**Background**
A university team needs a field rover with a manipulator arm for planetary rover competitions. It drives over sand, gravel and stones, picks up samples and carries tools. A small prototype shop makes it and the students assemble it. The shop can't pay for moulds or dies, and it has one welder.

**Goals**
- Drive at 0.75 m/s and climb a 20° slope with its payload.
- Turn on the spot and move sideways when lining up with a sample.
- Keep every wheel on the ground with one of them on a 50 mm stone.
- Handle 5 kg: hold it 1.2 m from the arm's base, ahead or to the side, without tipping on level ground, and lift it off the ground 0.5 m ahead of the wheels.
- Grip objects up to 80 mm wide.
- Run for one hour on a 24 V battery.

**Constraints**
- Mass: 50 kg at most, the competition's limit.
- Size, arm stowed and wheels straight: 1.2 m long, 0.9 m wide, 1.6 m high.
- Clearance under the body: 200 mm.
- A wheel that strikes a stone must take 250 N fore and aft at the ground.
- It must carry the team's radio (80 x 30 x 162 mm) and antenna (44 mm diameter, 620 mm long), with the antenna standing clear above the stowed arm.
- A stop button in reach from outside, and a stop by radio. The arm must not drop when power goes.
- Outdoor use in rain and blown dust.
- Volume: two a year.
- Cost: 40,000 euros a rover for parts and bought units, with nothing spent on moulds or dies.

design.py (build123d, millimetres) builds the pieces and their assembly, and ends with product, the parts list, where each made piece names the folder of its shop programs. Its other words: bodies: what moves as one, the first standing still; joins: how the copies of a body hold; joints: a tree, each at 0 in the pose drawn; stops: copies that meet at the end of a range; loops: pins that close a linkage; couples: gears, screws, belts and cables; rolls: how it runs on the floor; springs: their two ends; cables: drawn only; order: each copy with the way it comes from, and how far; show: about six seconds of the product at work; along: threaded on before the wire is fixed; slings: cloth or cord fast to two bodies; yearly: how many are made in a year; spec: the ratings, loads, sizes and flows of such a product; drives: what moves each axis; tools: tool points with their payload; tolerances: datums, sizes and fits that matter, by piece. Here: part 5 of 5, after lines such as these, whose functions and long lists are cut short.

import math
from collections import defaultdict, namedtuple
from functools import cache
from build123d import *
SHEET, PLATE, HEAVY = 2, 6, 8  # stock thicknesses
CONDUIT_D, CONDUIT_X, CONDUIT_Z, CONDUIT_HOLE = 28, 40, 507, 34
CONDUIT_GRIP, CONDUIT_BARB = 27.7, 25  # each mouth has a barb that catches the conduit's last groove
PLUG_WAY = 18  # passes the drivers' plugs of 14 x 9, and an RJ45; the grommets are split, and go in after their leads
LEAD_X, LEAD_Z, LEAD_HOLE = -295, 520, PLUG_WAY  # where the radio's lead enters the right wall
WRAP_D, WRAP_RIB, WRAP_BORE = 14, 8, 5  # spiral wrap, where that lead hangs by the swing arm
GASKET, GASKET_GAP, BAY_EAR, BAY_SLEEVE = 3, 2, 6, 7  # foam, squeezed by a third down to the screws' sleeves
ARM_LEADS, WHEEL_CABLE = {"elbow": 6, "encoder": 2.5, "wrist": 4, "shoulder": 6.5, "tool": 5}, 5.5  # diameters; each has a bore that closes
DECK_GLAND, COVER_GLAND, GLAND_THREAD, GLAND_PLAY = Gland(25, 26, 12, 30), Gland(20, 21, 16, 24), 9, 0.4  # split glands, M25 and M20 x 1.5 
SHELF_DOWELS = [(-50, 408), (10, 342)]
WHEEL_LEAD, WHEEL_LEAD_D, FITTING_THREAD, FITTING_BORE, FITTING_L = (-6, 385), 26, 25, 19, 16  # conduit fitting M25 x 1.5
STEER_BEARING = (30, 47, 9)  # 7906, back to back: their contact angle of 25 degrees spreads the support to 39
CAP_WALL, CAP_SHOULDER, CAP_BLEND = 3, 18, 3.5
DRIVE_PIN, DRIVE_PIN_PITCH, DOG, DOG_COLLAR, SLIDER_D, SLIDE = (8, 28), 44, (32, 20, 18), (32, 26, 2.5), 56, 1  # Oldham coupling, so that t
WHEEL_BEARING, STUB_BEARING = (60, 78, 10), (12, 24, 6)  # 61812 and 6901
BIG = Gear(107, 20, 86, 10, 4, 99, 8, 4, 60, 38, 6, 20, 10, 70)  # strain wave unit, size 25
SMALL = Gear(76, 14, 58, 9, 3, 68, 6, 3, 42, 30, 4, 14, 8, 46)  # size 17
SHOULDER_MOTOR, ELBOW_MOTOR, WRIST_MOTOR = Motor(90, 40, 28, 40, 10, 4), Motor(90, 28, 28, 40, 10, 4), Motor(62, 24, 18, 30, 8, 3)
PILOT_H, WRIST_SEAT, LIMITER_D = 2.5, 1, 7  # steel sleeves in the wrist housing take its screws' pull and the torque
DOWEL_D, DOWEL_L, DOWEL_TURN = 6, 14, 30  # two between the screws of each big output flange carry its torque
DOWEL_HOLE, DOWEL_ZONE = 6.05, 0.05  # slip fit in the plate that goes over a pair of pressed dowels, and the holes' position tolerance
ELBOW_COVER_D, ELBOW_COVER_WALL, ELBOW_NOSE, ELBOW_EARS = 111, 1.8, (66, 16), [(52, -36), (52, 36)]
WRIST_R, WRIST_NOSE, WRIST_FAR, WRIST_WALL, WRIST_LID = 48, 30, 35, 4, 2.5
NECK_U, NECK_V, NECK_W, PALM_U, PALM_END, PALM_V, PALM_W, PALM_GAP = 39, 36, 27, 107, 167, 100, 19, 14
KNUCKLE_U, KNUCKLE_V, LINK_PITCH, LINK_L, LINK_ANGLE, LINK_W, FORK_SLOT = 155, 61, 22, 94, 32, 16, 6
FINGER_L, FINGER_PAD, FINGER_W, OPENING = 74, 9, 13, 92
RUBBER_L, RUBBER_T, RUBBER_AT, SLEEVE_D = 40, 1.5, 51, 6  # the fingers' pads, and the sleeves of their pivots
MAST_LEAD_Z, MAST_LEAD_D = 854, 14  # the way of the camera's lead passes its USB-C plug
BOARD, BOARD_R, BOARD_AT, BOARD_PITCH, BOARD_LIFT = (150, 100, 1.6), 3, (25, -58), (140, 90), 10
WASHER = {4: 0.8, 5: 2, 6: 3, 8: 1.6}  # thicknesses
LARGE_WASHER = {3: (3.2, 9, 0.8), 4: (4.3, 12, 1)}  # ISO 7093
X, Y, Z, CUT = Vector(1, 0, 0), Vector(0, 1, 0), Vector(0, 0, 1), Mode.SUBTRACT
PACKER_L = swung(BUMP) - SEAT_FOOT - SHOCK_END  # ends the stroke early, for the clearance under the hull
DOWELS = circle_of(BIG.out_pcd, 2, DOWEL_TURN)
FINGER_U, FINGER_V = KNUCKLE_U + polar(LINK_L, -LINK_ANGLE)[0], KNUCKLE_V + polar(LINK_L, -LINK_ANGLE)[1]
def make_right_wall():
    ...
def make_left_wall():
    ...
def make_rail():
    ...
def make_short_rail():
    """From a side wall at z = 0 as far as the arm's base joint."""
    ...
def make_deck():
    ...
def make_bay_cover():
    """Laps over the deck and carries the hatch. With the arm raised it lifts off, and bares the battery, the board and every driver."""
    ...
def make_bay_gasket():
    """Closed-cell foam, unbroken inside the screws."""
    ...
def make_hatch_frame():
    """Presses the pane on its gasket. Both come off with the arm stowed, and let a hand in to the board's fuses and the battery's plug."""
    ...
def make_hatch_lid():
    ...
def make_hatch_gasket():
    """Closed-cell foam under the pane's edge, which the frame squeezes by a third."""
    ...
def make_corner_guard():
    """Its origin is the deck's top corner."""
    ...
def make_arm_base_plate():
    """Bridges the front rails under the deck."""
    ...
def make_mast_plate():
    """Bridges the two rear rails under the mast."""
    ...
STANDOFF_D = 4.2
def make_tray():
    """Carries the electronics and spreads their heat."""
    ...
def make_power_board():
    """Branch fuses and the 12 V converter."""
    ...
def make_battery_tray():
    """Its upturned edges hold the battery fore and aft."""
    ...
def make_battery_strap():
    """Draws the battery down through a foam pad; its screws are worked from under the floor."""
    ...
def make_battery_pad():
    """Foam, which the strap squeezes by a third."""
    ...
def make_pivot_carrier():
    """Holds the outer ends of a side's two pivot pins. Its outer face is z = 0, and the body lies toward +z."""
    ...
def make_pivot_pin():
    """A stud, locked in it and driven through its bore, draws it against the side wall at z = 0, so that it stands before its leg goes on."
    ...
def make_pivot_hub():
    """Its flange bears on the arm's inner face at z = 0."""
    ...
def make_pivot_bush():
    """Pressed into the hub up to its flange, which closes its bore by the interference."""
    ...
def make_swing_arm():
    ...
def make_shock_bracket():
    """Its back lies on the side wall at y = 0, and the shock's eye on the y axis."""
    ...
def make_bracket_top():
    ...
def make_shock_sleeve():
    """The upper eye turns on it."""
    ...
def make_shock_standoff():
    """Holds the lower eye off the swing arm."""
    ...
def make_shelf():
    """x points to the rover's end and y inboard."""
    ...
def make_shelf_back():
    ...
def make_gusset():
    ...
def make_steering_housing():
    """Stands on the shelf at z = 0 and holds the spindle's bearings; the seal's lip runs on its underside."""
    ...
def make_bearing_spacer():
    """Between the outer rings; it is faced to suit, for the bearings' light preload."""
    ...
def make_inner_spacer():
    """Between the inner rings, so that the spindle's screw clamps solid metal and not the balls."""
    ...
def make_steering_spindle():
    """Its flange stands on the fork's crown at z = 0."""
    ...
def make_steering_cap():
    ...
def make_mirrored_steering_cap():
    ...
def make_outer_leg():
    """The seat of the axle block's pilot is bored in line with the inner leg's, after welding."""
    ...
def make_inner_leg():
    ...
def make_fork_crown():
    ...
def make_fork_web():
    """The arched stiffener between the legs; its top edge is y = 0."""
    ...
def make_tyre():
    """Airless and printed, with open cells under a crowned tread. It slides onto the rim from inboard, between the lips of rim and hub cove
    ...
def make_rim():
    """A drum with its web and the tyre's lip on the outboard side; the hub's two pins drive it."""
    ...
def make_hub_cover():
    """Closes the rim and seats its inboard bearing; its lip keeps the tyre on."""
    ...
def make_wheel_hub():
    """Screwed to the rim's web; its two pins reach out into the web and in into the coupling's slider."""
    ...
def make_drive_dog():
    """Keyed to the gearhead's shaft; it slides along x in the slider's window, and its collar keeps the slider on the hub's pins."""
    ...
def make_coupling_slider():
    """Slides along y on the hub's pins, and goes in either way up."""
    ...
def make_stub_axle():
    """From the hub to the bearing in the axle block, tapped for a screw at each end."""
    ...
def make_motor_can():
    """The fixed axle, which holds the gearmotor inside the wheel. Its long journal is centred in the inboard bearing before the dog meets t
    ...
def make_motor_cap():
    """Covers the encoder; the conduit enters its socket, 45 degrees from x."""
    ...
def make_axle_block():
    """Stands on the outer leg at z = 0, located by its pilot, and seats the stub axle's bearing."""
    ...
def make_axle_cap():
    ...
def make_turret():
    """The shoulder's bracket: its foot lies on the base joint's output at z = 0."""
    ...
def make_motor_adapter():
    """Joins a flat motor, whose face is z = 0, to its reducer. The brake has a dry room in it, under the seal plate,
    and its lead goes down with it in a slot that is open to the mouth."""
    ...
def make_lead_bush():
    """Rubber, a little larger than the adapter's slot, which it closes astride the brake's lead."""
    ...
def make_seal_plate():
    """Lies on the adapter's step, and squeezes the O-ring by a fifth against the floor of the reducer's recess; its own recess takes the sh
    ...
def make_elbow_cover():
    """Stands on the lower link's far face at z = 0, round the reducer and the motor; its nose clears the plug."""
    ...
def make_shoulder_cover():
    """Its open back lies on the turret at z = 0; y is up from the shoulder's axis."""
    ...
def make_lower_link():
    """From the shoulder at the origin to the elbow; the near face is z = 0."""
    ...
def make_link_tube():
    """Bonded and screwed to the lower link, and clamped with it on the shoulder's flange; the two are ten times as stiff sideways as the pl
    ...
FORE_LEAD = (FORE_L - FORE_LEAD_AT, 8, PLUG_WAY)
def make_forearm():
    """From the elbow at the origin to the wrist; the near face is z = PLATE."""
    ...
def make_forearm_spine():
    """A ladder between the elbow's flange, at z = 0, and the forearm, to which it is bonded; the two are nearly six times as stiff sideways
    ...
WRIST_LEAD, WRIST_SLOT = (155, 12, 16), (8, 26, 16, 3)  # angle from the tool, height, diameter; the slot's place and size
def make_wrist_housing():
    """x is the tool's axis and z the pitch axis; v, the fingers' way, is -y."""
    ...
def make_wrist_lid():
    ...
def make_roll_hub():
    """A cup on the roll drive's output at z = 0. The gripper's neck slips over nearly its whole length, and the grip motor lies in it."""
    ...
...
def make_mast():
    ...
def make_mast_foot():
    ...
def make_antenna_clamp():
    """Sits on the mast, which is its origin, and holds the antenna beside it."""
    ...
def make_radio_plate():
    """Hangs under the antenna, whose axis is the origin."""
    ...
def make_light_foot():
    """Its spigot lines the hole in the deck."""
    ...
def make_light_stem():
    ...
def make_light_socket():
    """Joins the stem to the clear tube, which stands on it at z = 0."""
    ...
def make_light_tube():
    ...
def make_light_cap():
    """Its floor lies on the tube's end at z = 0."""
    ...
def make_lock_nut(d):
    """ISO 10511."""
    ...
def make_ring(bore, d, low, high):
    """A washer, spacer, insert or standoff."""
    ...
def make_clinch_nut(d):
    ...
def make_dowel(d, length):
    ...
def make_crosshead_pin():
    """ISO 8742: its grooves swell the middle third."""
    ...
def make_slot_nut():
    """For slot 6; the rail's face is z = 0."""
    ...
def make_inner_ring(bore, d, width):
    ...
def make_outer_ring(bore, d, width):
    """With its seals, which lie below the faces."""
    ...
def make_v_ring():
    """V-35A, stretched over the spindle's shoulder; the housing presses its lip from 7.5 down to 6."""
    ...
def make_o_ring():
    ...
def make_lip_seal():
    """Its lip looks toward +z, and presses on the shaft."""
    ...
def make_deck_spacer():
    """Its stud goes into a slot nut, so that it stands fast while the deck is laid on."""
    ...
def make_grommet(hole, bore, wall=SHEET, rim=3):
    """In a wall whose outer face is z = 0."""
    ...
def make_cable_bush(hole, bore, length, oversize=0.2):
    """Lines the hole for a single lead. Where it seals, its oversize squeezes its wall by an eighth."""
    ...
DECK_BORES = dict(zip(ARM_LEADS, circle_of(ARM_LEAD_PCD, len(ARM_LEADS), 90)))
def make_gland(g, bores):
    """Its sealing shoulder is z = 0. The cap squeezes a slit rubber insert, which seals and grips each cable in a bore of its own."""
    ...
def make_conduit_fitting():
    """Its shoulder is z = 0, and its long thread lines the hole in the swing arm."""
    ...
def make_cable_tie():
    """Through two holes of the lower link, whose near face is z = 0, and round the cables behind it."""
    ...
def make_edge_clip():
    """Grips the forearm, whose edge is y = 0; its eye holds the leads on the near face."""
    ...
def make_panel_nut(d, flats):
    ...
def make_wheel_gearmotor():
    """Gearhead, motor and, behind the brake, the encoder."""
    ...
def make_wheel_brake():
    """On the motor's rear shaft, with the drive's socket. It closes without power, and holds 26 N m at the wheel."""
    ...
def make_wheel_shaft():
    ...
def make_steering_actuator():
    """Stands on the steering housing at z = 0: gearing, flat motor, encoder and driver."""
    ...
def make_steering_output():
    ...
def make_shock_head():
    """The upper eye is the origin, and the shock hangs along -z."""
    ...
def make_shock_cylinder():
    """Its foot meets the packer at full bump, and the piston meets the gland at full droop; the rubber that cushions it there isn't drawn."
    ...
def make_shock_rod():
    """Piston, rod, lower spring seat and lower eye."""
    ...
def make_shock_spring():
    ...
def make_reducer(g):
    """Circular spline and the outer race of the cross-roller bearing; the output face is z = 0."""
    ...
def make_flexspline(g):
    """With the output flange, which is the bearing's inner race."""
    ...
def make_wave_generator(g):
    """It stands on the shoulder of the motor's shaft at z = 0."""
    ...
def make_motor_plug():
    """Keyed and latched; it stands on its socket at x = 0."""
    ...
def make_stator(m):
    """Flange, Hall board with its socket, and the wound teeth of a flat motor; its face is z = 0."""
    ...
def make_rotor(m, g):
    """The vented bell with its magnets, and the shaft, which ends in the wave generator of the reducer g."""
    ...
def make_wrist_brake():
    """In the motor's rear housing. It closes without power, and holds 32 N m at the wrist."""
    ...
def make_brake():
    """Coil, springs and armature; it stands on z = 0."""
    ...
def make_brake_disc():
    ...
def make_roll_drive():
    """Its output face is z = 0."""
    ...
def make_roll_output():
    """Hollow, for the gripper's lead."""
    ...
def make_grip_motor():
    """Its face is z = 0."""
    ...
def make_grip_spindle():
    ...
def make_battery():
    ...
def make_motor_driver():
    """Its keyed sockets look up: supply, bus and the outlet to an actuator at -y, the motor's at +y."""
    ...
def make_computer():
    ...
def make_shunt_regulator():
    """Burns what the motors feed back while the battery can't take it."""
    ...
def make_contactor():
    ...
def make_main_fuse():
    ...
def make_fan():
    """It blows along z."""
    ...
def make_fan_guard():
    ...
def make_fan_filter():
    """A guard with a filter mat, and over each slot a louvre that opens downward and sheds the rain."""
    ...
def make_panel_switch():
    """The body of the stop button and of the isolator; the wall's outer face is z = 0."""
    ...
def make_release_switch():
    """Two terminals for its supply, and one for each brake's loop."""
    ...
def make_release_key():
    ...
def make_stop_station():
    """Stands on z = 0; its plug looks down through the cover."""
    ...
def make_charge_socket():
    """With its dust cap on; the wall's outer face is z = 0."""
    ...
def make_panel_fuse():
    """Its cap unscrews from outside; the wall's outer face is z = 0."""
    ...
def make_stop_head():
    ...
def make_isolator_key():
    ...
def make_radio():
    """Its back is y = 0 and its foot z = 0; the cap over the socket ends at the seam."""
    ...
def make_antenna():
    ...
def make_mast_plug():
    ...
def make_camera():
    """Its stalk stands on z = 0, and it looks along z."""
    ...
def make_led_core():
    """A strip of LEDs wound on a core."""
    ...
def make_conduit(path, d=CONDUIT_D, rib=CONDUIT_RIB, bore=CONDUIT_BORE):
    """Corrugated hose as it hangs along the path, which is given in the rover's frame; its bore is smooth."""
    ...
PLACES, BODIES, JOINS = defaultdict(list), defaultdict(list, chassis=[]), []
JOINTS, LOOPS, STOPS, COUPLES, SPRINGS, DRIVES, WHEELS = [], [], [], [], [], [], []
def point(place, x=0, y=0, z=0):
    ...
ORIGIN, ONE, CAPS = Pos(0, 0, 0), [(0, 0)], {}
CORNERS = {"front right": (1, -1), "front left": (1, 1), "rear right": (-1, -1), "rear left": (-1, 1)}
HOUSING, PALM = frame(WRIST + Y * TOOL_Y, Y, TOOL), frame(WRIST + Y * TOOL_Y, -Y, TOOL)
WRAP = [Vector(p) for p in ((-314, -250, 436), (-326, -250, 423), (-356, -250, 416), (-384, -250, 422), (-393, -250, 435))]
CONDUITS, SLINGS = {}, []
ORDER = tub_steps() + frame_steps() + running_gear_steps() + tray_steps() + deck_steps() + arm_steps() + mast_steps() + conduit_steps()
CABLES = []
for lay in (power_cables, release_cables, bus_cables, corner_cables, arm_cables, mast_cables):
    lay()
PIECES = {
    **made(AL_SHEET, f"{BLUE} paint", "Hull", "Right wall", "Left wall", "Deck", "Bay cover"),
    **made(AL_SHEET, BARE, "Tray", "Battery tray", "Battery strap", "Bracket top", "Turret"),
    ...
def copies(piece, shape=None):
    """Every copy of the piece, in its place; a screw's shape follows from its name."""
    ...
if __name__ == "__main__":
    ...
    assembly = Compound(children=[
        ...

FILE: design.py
        *copies("Right wall", make_right_wall()),  # Right wall
        *copies("Left wall", make_left_wall()),  # Left wall
        *copies("Conduit grommet", make_grommet(CONDUIT_HOLE, CONDUIT_BARB)),  # Conduit grommet
        *copies("Lead grommet", make_grommet(LEAD_HOLE, 5)),  # Lead grommet
        *copies("Fan", make_fan()),  # Fan
        *copies("Fan filter", make_fan_filter()),  # Fan filter
        *copies("Fan guard", make_fan_guard()),  # Fan guard
        *copies("Stop switch", make_panel_switch()),  # Stop switch
        *copies("Stop head", make_stop_head()),  # Stop head
        *copies("Panel nut", make_panel_nut(22, 27)),  # Panel nut
        *copies("Isolator", make_panel_switch()),  # Isolator
        *copies("Isolator key", make_isolator_key()),  # Isolator key
        *copies("Release switch", make_release_switch()),  # Release switch
        *copies("Release key", make_release_key()),  # Release key
        *copies("Coil fuse", make_panel_fuse()),  # Coil fuse
        *copies("Charge fuse", make_panel_fuse()),  # Charge fuse
        *copies("Charge socket", make_charge_socket()),  # Charge socket
        *copies("Fuse nut", make_panel_nut(12, 15)),  # Fuse nut
        *copies("Battery pad", make_battery_pad()),  # Battery pad
        *copies("Battery strap", make_battery_strap()),  # Battery strap
        *copies("Clinch nut M5", make_clinch_nut(5)),  # Clinch nut M5
        *copies("Battery tray", make_battery_tray()),  # Battery tray
        *copies("Battery", make_battery()),  # Battery
        *copies("Short rail", make_short_rail()),  # Short rail
        *copies("Slot nut", make_slot_nut()),  # Slot nut
        *copies("Rail", make_rail()),  # Rail
        *copies("Washer M5", make_ring(5.3, 10, 0, 1)),  # Washer M5
        *copies("Pivot hub", make_pivot_hub()),  # Pivot hub
        *copies("Pivot bush", make_pivot_bush()),  # Pivot bush
        *copies("Swing arm", make_swing_arm()),  # Swing arm
        *copies("Shelf", make_shelf()),  # Shelf
        *copies("Shelf back", make_shelf_back()),  # Shelf back
        *copies("Gusset", make_gusset()),  # Gusset
        *copies("Steering bearing inner ring", make_inner_ring(*STEER_BEARING)),  # Steering bearing inner ring
        *copies("Steering bearing outer ring", make_outer_ring(*STEER_BEARING)),  # Steering bearing outer ring
        *copies("Steering housing", make_steering_housing()),  # Steering housing
        *copies("Steering spindle", make_steering_spindle()),  # Steering spindle
        *copies("Steering seal", make_v_ring()),  # Steering seal
        *copies("Steering actuator", make_steering_actuator()),  # Steering actuator
        *copies("Steering output", make_steering_output()),  # Steering output
        *copies("Bearing spacer", make_bearing_spacer()),  # Bearing spacer
        *copies("Inner spacer", make_inner_spacer()),  # Inner spacer
        *copies("Heavy washer M5", make_ring(5.3, 15, 0, WASHER[5])),  # Heavy washer M5
        *copies("Steering cap", make_steering_cap()),  # Steering cap
        *copies("Fork crown", make_fork_crown()),  # Fork crown
        *copies("Outer leg", make_outer_leg()),  # Outer leg
        *copies("Inner leg", make_inner_leg()),  # Inner leg
        *copies("Fork web", make_fork_web()),  # Fork web
        *copies("Conduit fitting", make_conduit_fitting()),  # Conduit fitting
        *copies("Fitting seal", make_cable_bush(FITTING_BORE, WHEEL_CABLE, HEAVY, 2)),  # Fitting seal
        *copies("Cap grommet", make_grommet(PLUG_WAY, WHEEL_CABLE, CAP_WALL, 1.5)),  # Cap grommet
        *copies("Rim", make_rim()),  # Rim
        *copies("Tyre", make_tyre()),  # Tyre
        *copies("Hub cover", make_hub_cover()),  # Hub cover
        *copies("Wheel bearing inner ring", make_inner_ring(*WHEEL_BEARING)),  # Wheel bearing inner ring
        *copies("Wheel bearing outer ring", make_outer_ring(*WHEEL_BEARING)),  # Wheel bearing outer ring
        *copies("Stub bearing inner ring", make_inner_ring(*STUB_BEARING)),  # Stub bearing inner ring
        *copies("Stub bearing outer ring", make_outer_ring(*STUB_BEARING)),  # Stub bearing outer ring
        *copies("Motor can", make_motor_can()),  # Motor can
        *copies("Wheel gearmotor", make_wheel_gearmotor()),  # Wheel gearmotor
        *copies("Wheel shaft", make_wheel_shaft()),  # Wheel shaft
        *copies("Axle block", make_axle_block()),  # Axle block
        *copies("Axle cap", make_axle_cap()),  # Axle cap
        *copies("Stub axle", make_stub_axle()),  # Stub axle
        *copies("Wheel hub", make_wheel_hub()),  # Wheel hub
        *copies("Drive pin", make_dowel(*DRIVE_PIN)),  # Drive pin
        *copies("Coupling slider", make_coupling_slider()),  # Coupling slider
        *copies("Drive dog", make_drive_dog()),  # Drive dog
        *copies("Wheel brake", make_wheel_brake()),  # Wheel brake
        *copies("Motor cap", make_motor_cap()),  # Motor cap
        *copies("Pivot pin", make_pivot_pin()),  # Pivot pin
        *copies("Mirrored steering cap", make_mirrored_steering_cap()),  # Mirrored steering cap
        *copies("Pivot carrier", make_pivot_carrier()),  # Pivot carrier
        *copies("Heavy washer M6", make_ring(6.4, 17, 0, WASHER[6])),  # Heavy washer M6
        *copies("Shock bracket", make_shock_bracket()),  # Shock bracket
        *copies("Bracket top", make_bracket_top()),  # Bracket top
        *copies("Shock head", make_shock_head()),  # Shock head
        *copies("Shock cylinder", make_shock_cylinder()),  # Shock cylinder
        *copies("Shock rod", make_shock_rod()),  # Shock rod
        *copies("Shock spring", make_shock_spring()),  # Shock spring
        *copies("Shock packer", make_ring(8.2, 25, 0, PACKER_L)),  # Shock packer
        *copies("Shock sleeve", make_shock_sleeve()),  # Shock sleeve
        *copies("Shock standoff", make_shock_standoff()),  # Shock standoff
        *copies("Washer M8", make_ring(8.4, 16, 0, WASHER[8])),  # Washer M8
        *copies("Lock nut M8", make_lock_nut(8)),  # Lock nut M8
        *copies("Tray", make_tray()),  # Tray
        *copies("Standoff", make_ring(3, STANDOFF_D, 0, BOARD_LIFT)),  # Standoff
        *copies("Motor driver", make_motor_driver()),  # Motor driver
        *copies("Computer", make_computer()),  # Computer
        *copies("Contactor", make_contactor()),  # Contactor
        *copies("Main fuse", make_main_fuse()),  # Main fuse
        *copies("Shunt regulator", make_shunt_regulator()),  # Shunt regulator
        *copies("Power board", make_power_board()),  # Power board
        *copies("Arm base plate", make_arm_base_plate()),  # Arm base plate
        *copies("Reducer 25", make_reducer(BIG)),  # Reducer 25
        *copies("Flexspline 25", make_flexspline(BIG)),  # Flexspline 25
        *copies("Wave generator 25", make_wave_generator(BIG)),  # Wave generator 25
        *copies("Flat motor stator", make_stator(ELBOW_MOTOR)),  # Flat motor stator
        *copies("Flat motor rotor", make_rotor(ELBOW_MOTOR, BIG)),  # Flat motor rotor
        *copies("Motor adapter", make_motor_adapter()),  # Motor adapter
        *copies("Mast plate", make_mast_plate()),  # Mast plate
        *copies("Deck spacer", make_deck_spacer()),  # Deck spacer
        *copies("Deck", make_deck()),  # Deck
        *copies("Deck gland", make_gland(DECK_GLAND, DECK_BORES)),  # Deck gland
        *copies("Deck gland nut", make_panel_nut(DECK_GLAND.thread, DECK_GLAND.nut)),  # Deck gland nut
        *copies("Clinch nut M4", make_clinch_nut(4)),  # Clinch nut M4
        *copies("Corner guard", make_corner_guard()),  # Corner guard
        *copies("Bay cover", make_bay_cover()),  # Bay cover
        *copies("Bay gasket", make_bay_gasket()),  # Bay gasket
        *copies("Cover sleeve", make_ring(4.2, BAY_SLEEVE, 0, GASKET_GAP)),  # Cover sleeve

        *copies("Stop station", make_stop_station()),  # Stop station
        *copies("Station head", make_stop_head()),  # Station head
        *copies("Hatch lid", make_hatch_lid()),  # Hatch lid
        *copies("Hatch gasket", make_hatch_gasket()),  # Hatch gasket
        *copies("Hatch frame", make_hatch_frame()),  # Hatch frame
        *copies("Turret", make_turret()),  # Turret
        *copies("Dowel", make_dowel(DOWEL_D, DOWEL_L)),  # Dowel
        *copies("Shoulder motor stator", make_stator(SHOULDER_MOTOR)),  # Shoulder motor stator
        *copies("Shoulder motor rotor", make_rotor(SHOULDER_MOTOR, BIG)),  # Shoulder motor rotor
        *copies("Shoulder motor plug", make_motor_plug()),  # Shoulder motor plug
        *copies("Brake", make_brake()),  # Brake
        *copies("Brake disc", make_brake_disc()),  # Brake disc
        *copies("Seal plate", make_seal_plate()),  # Seal plate
        *copies("Lip seal", make_lip_seal()),  # Lip seal
        *copies("O-ring", make_o_ring()),  # O-ring
        *copies("Large washer M4", make_ring(*LARGE_WASHER[4][:2], 0, LARGE_WASHER[4][2])),  # Large washer M4
        *copies("Large washer M3", make_ring(*LARGE_WASHER[3][:2], 0, LARGE_WASHER[3][2])),  # Large washer M3
        *copies("Lead bush", make_lead_bush()),  # Lead bush
        *copies("Shoulder cover", make_shoulder_cover()),  # Shoulder cover
        *copies("Insert M4x8", make_ring(4, 5, -8, 0)),  # Insert M4x8
        *copies("Cover gland", make_gland(COVER_GLAND, {"shoulder": (0, 0)})),  # Cover gland
        *copies("Cover gland nut", make_panel_nut(COVER_GLAND.thread, COVER_GLAND.nut)),  # Cover gland nut
        *copies("Lower link", make_lower_link()),  # Lower link
        *copies("Link tube", make_link_tube()),  # Link tube
        *copies("Elbow cover", make_elbow_cover()),  # Elbow cover
        *copies("Elbow grommet", make_grommet(PLUG_WAY, ARM_LEADS["elbow"], ELBOW_COVER_WALL)),  # Elbow grommet
        *copies("Wrist stator", make_stator(WRIST_MOTOR)),  # Wrist stator
        *copies("Wrist rotor", make_rotor(WRIST_MOTOR, SMALL)),  # Wrist rotor
        *copies("Wrist brake", make_wrist_brake()),  # Wrist brake
        *copies("Wrist plug", make_motor_plug()),  # Wrist plug
        *copies("Reducer 17", make_reducer(SMALL)),  # Reducer 17
        *copies("Flexspline 17", make_flexspline(SMALL)),  # Flexspline 17
        *copies("Wave generator 17", make_wave_generator(SMALL)),  # Wave generator 17
        *copies("Forearm", make_forearm()),  # Forearm
        *copies("Forearm spine", make_forearm_spine()),  # Forearm spine
        *copies("Forearm grommet", make_grommet(FORE_LEAD[2], ARM_LEADS["tool"], PLATE)),  # Forearm grommet
        *copies("Edge clip", make_edge_clip()),  # Edge clip
        *copies("Wrist housing", make_wrist_housing()),  # Wrist housing
        *copies("Wrist bush", make_cable_bush(WRIST_LEAD[2], ARM_LEADS["tool"], WRIST_WALL + 1, 1.5)),  # Wrist bush
        *copies("Insert M3x6", make_ring(3, 4, -6, 0)),  # Insert M3x6
        *copies("Compression limiter", make_ring(4.3, LIMITER_D, 0, HEAVY)),  # Compression limiter
        *copies("Washer M4", make_ring(4.3, 9, 0, WASHER[4])),  # Washer M4
        *copies("Roll drive", make_roll_drive()),  # Roll drive
        *copies("Roll output", make_roll_output()),  # Roll output
        *copies("Wrist lid", make_wrist_lid()),  # Wrist lid
        *copies("Roll hub", make_roll_hub()),  # Roll hub
        *copies("Grip motor", make_grip_motor()),  # Grip motor
        *copies("Grip spindle", make_grip_spindle()),  # Grip spindle
        *copies("Crosshead", make_crosshead()),  # Crosshead
        *copies("Crosshead pin", make_crosshead_pin()),  # Crosshead pin
        *copies("Palm", make_palm()),  # Palm
        *copies("Inner link", make_inner_link()),  # Inner link
        *copies("Knuckle sleeve", make_ring(4.2, SLEEVE_D, -PALM_GAP, PALM_GAP)),  # Knuckle sleeve
        *copies("Outer link", make_outer_link()),  # Outer link
        *copies("Finger", make_finger()),  # Finger
        *copies("Finger pad", make_finger_pad()),  # Finger pad
        *copies("Finger sleeve", make_ring(4.2, SLEEVE_D, -FORK_SLOT, FORK_SLOT)),  # Finger sleeve
        *copies("Lock nut M4", make_lock_nut(4)),  # Lock nut M4
        *copies("Cable tie", make_cable_tie()),  # Cable tie
        *copies("Mast", make_mast()),  # Mast
        *copies("Mast plug", make_mast_plug()),  # Mast plug
        *copies("Mast foot", make_mast_foot()),  # Mast foot
        *copies("Lock nut M5", make_lock_nut(5)),  # Lock nut M5
        *copies("Antenna clamp", make_antenna_clamp()),  # Antenna clamp
        *copies("Antenna", make_antenna()),  # Antenna
        *copies("Radio plate", make_radio_plate()),  # Radio plate
        *copies("Radio", make_radio()),  # Radio
        *copies("Mast bush", make_cable_bush(MAST_LEAD_D, 3, 12)),  # Mast bush
        *copies("Camera", make_camera()),  # Camera
        *copies("Light foot", make_light_foot()),  # Light foot
        *copies("Light stem", make_light_stem()),  # Light stem
        *copies("Light socket", make_light_socket()),  # Light socket
        *copies("LED core", make_led_core()),  # LED core
        *copies("Light tube", make_light_tube()),  # Light tube
        *copies("Light cap", make_light_cap()),  # Light cap
        *copies("Lead wrap", make_conduit(WRAP, WRAP_D, WRAP_RIB, WRAP_BORE)),  # Lead wrap
        *copies("Front right side conduit", make_conduit(CONDUITS["Front right side conduit"])),  # Front right side conduit
        *copies("Front right wheel conduit", make_conduit(CONDUITS["Front right wheel conduit"])),  # Front right wheel conduit
        *copies("Front left side conduit", make_conduit(CONDUITS["Front left side conduit"])),  # Front left side conduit
        *copies("Front left wheel conduit", make_conduit(CONDUITS["Front left wheel conduit"])),  # Front left wheel conduit
        *copies("Rear right side conduit", make_conduit(CONDUITS["Rear right side conduit"])),  # Rear right side conduit
        *copies("Rear right wheel conduit", make_conduit(CONDUITS["Rear right wheel conduit"])),  # Rear right wheel conduit
        *copies("Rear left side conduit", make_conduit(CONDUITS["Rear left side conduit"])),  # Rear left side conduit
        *copies("Rear left wheel conduit", make_conduit(CONDUITS["Rear left wheel conduit"])),  # Rear left wheel conduit
        *copies("Countersunk screw M4x12"),  # Countersunk screw M4x12
        *copies("Countersunk screw M5x12"),  # Countersunk screw M5x12
        *copies("Cap screw M3x6"),  # Cap screw M3x6
        *copies("Cap screw M3x8"),  # Cap screw M3x8
        *copies("Cap screw M3x10"),  # Cap screw M3x10
        *copies("Cap screw M3x12"),  # Cap screw M3x12
        *copies("Cap screw M3x16"),  # Cap screw M3x16
        *copies("Cap screw M3x18"),  # Cap screw M3x18
        *copies("Cap screw M4x10"),  # Cap screw M4x10
        *copies("Cap screw M4x12"),  # Cap screw M4x12
        *copies("Cap screw M4x14"),  # Cap screw M4x14
        *copies("Cap screw M4x16"),  # Cap screw M4x16
        *copies("Cap screw M4x35"),  # Cap screw M4x35
        *copies("Cap screw M4x45"),  # Cap screw M4x45
        *copies("Cap screw M5x12"),  # Cap screw M5x12
        *copies("Cap screw M5x16"),  # Cap screw M5x16
        *copies("Cap screw M5x60"),  # Cap screw M5x60
        *copies("Cap screw M5x65"),  # Cap screw M5x65
        *copies("Cap screw M6x25"),  # Cap screw M6x25
        *copies("Button screw M3x8"),  # Button screw M3x8
        *copies("Button screw M3x10"),  # Button screw M3x10
        *copies("Button screw M4x8"),  # Button screw M4x8
        *copies("Button screw M4x10"),  # Button screw M4x10
        *copies("Button screw M4x12"),  # Button screw M4x12
        *copies("Button screw M4x16"),  # Button screw M4x16
        *copies("Button screw M4x20"),  # Button screw M4x20
        *copies("Button screw M4x35"),  # Button screw M4x35
        *copies("Button screw M4x45"),  # Button screw M4x45
        *copies("Button screw M5x8"),  # Button screw M5x8
        *copies("Button screw M5x10"),  # Button screw M5x10
        *copies("Button screw M5x12"),  # Button screw M5x12
        *copies("Button screw M5x14"),  # Button screw M5x14
        *copies("Button screw M5x16"),  # Button screw M5x16
        *copies("Button screw M5x20"),  # Button screw M5x20
        *copies("Button screw M6x14"),  # Button screw M6x14
        *copies("Button screw M6x16"),  # Button screw M6x16
        *copies("Button screw M6x18"),  # Button screw M6x18
        *copies("Button screw M6x25"),  # Button screw M6x25
        *copies("Button screw M6x60"),  # Button screw M6x60
        *copies("Button screw M8x30"),  # Button screw M8x30
        *copies("Button screw M8x55"),  # Button screw M8x55
        *copies("Set screw M6x25"),  # Set screw M6x25
        *copies("Tapping screw 2.9x9.5"),  # Tapping screw 2.9x9.5
        *copies("Tapping screw 3.5x13"),  # Tapping screw 3.5x13
    ])

product = {
    "name": "Student field rover with arm",
    "yearly": 2,
    "pieces": PIECES,
    "bodies": BODIES,
    "joins": JOINS,
    "joints": JOINTS,
    "loops": LOOPS,
    "stops": STOPS,
    "couples": COUPLES,
    "springs": SPRINGS,
    "slings": SLINGS,
    "drives": DRIVES,
    "tools": [{"on": "Palm-1", "at": point(PALM, FINGER_U + FINGER_L - 20), "payload_kg": 5}],
    "rolls": {"along": X, "wheels": WHEELS},
    "tolerances": {piece: {"features": [{"at": [x, y, 1], "position": DOWEL_ZONE} for x, y in points]} for piece, points in (
        ("Turret", DOWELS + ONE), ("Lower link", DOWELS + ONE), ("Forearm spine", DOWELS + ONE), ("Shelf back", SHELF_DOWELS))},
    # Supply rails
    #   Battery: 7S lithium-ion, 25.2 V (21 to 29.4), 20 Ah, 60 A; plus runs through the 40 A fuse, the isolator and the contactor, in 10 mm2.
    #     The socket in the rear wall joins ahead of the isolator, through its own 10 A fuse: it charges the pack in place, and with a flat
    #     pack or a blown main fuse the charger's 8 A raise the arm off the bay's cover.
    #   24 V: power board, 45 A, on M5 terminals; nine fused branches of 15 A in 1.5 mm2, one to each motor driver and one to the shunt regulator,
    #     which holds the rail at 31 V while the motors brake. The drivers' limits keep the sum under 40 A.
    #     A tenth branch of 4 A feeds twist and grip, and guards their thinnest cores, of 0.25 mm2.
    #   12 V: the power board's step-down converter, 5 A; computer 1.3 A and its powered Ethernet port 0.7 A, two fans 0.25 A, lamp 0.35 A.
    #   5 V: the computer's USB port, 0.2 A; camera.
    # What reaches what
    #   Stop: the rear button and the station on the bay's cover, with its button and radio stop, lie in series behind a 2 A fuse, 24 V 0.15 A.
    #     The station's relay drops the contactor's coil and, by the grey lead and the CAN chain's fifth core, the drivers' enable. All eight
    #     brakes close, and nothing starts again until the hand transmitter resets the relay.
    #   Brakes: four wheels, base, shoulder, elbow and wrist, 0.2 to 0.35 A each, on their drivers' brake outputs; they close without power.
    #   Brake release: the key switch in the rear wall takes 24 V from the 2 A fuse, ahead of contactor and board, from the pack or the charger. While it is held,
    #     it takes both poles of one brake off its driver and feeds it: to the left the elbow's, to the right the shoulder's. So a dead arm is raised by hand,
    #     forearm first, and stays where the key is let go.
    #   The motors' cables have thin FEP cores: 1.5 mm2 to the shoulder, 0.5 to the wrist and 1 to the others. Each ends in a keyed plug at both ends.
    #   Wheel motors, 5 A and 12 A peak, with brake, Hall sensors and encoder: their corner's driver (15 A, 30 A peak), by the 5.5 mm cable in both conduits.
    #   Steering actuators, 5 A peak, with driver and encoder built in: 24 V and CAN from their corner's branch, by the 4.5 mm cable in the side conduit.
    #   Base motor, 7 A and 14 A peak, with encoder and brake: base driver, 6 mm cable under the deck, red lead to the brake.
    #   Shoulder motor, 14 A and 23 A peak, with encoder and brake: shoulder driver, 6.5 mm cable into the cover, red lead to the brake.
    #   Elbow motor, 7 A and 20 A peak, with encoder and brake: elbow driver, 6 mm cable behind the lower link, red lead to the brake.
    #   Wrist motor, 5 A and 12 A peak, with Hall sensors and brake: wrist driver, purple cable round the elbow, red lead to the brake. Its multi-turn
    #     encoder: the same driver's encoder input, by the red lead round the elbow.
    #   Twist actuator and grip motor, 3 A together, with drivers and encoders built in: 24 V and CAN from the board's 4 A branch, black cable round the elbow,
    #     and on through the hollow shaft. The grip's lead screw locks itself.
    #   CAN: grey chain from the computer through the eight drivers to the board, and on to the gripper. Radio: Ethernet lead through the right wall; two pigtails to the antenna.
    #   Fans, lamp and computer: one outlet of the 12 V rail each. Camera: USB lead down the mast.
    "cables": CABLES,
    "order": ORDER,
    "show": [
        {"move": {"roll": 400}, "light": True, "seconds": 1.1},
        {"move": {f"{name} steering": -53 * sx * sy for name, (sx, sy) in CORNERS.items()} | {"elbow": 70}, "seconds": 0.9},
        {"move": {"shoulder": 125, "elbow": 85, "base": 15, "grip": -5800}, "seconds": 1.2},
        {"move": {"shoulder": 165, "elbow": 70, "wrist": -39, "twist": 90}, "seconds": 1},
        {"move": {"grip": -1500}, "seconds": 0.6},
        {"move": {f"{name} steering": 0 for name in CORNERS} | {"shoulder": 95, "elbow": 85, "wrist": -10, "base": -25, "twist": 0}, "seconds": 1.4},
    ],
    "spec": {"grams": 50000, "volts": 24, "run_hours": 1},
}
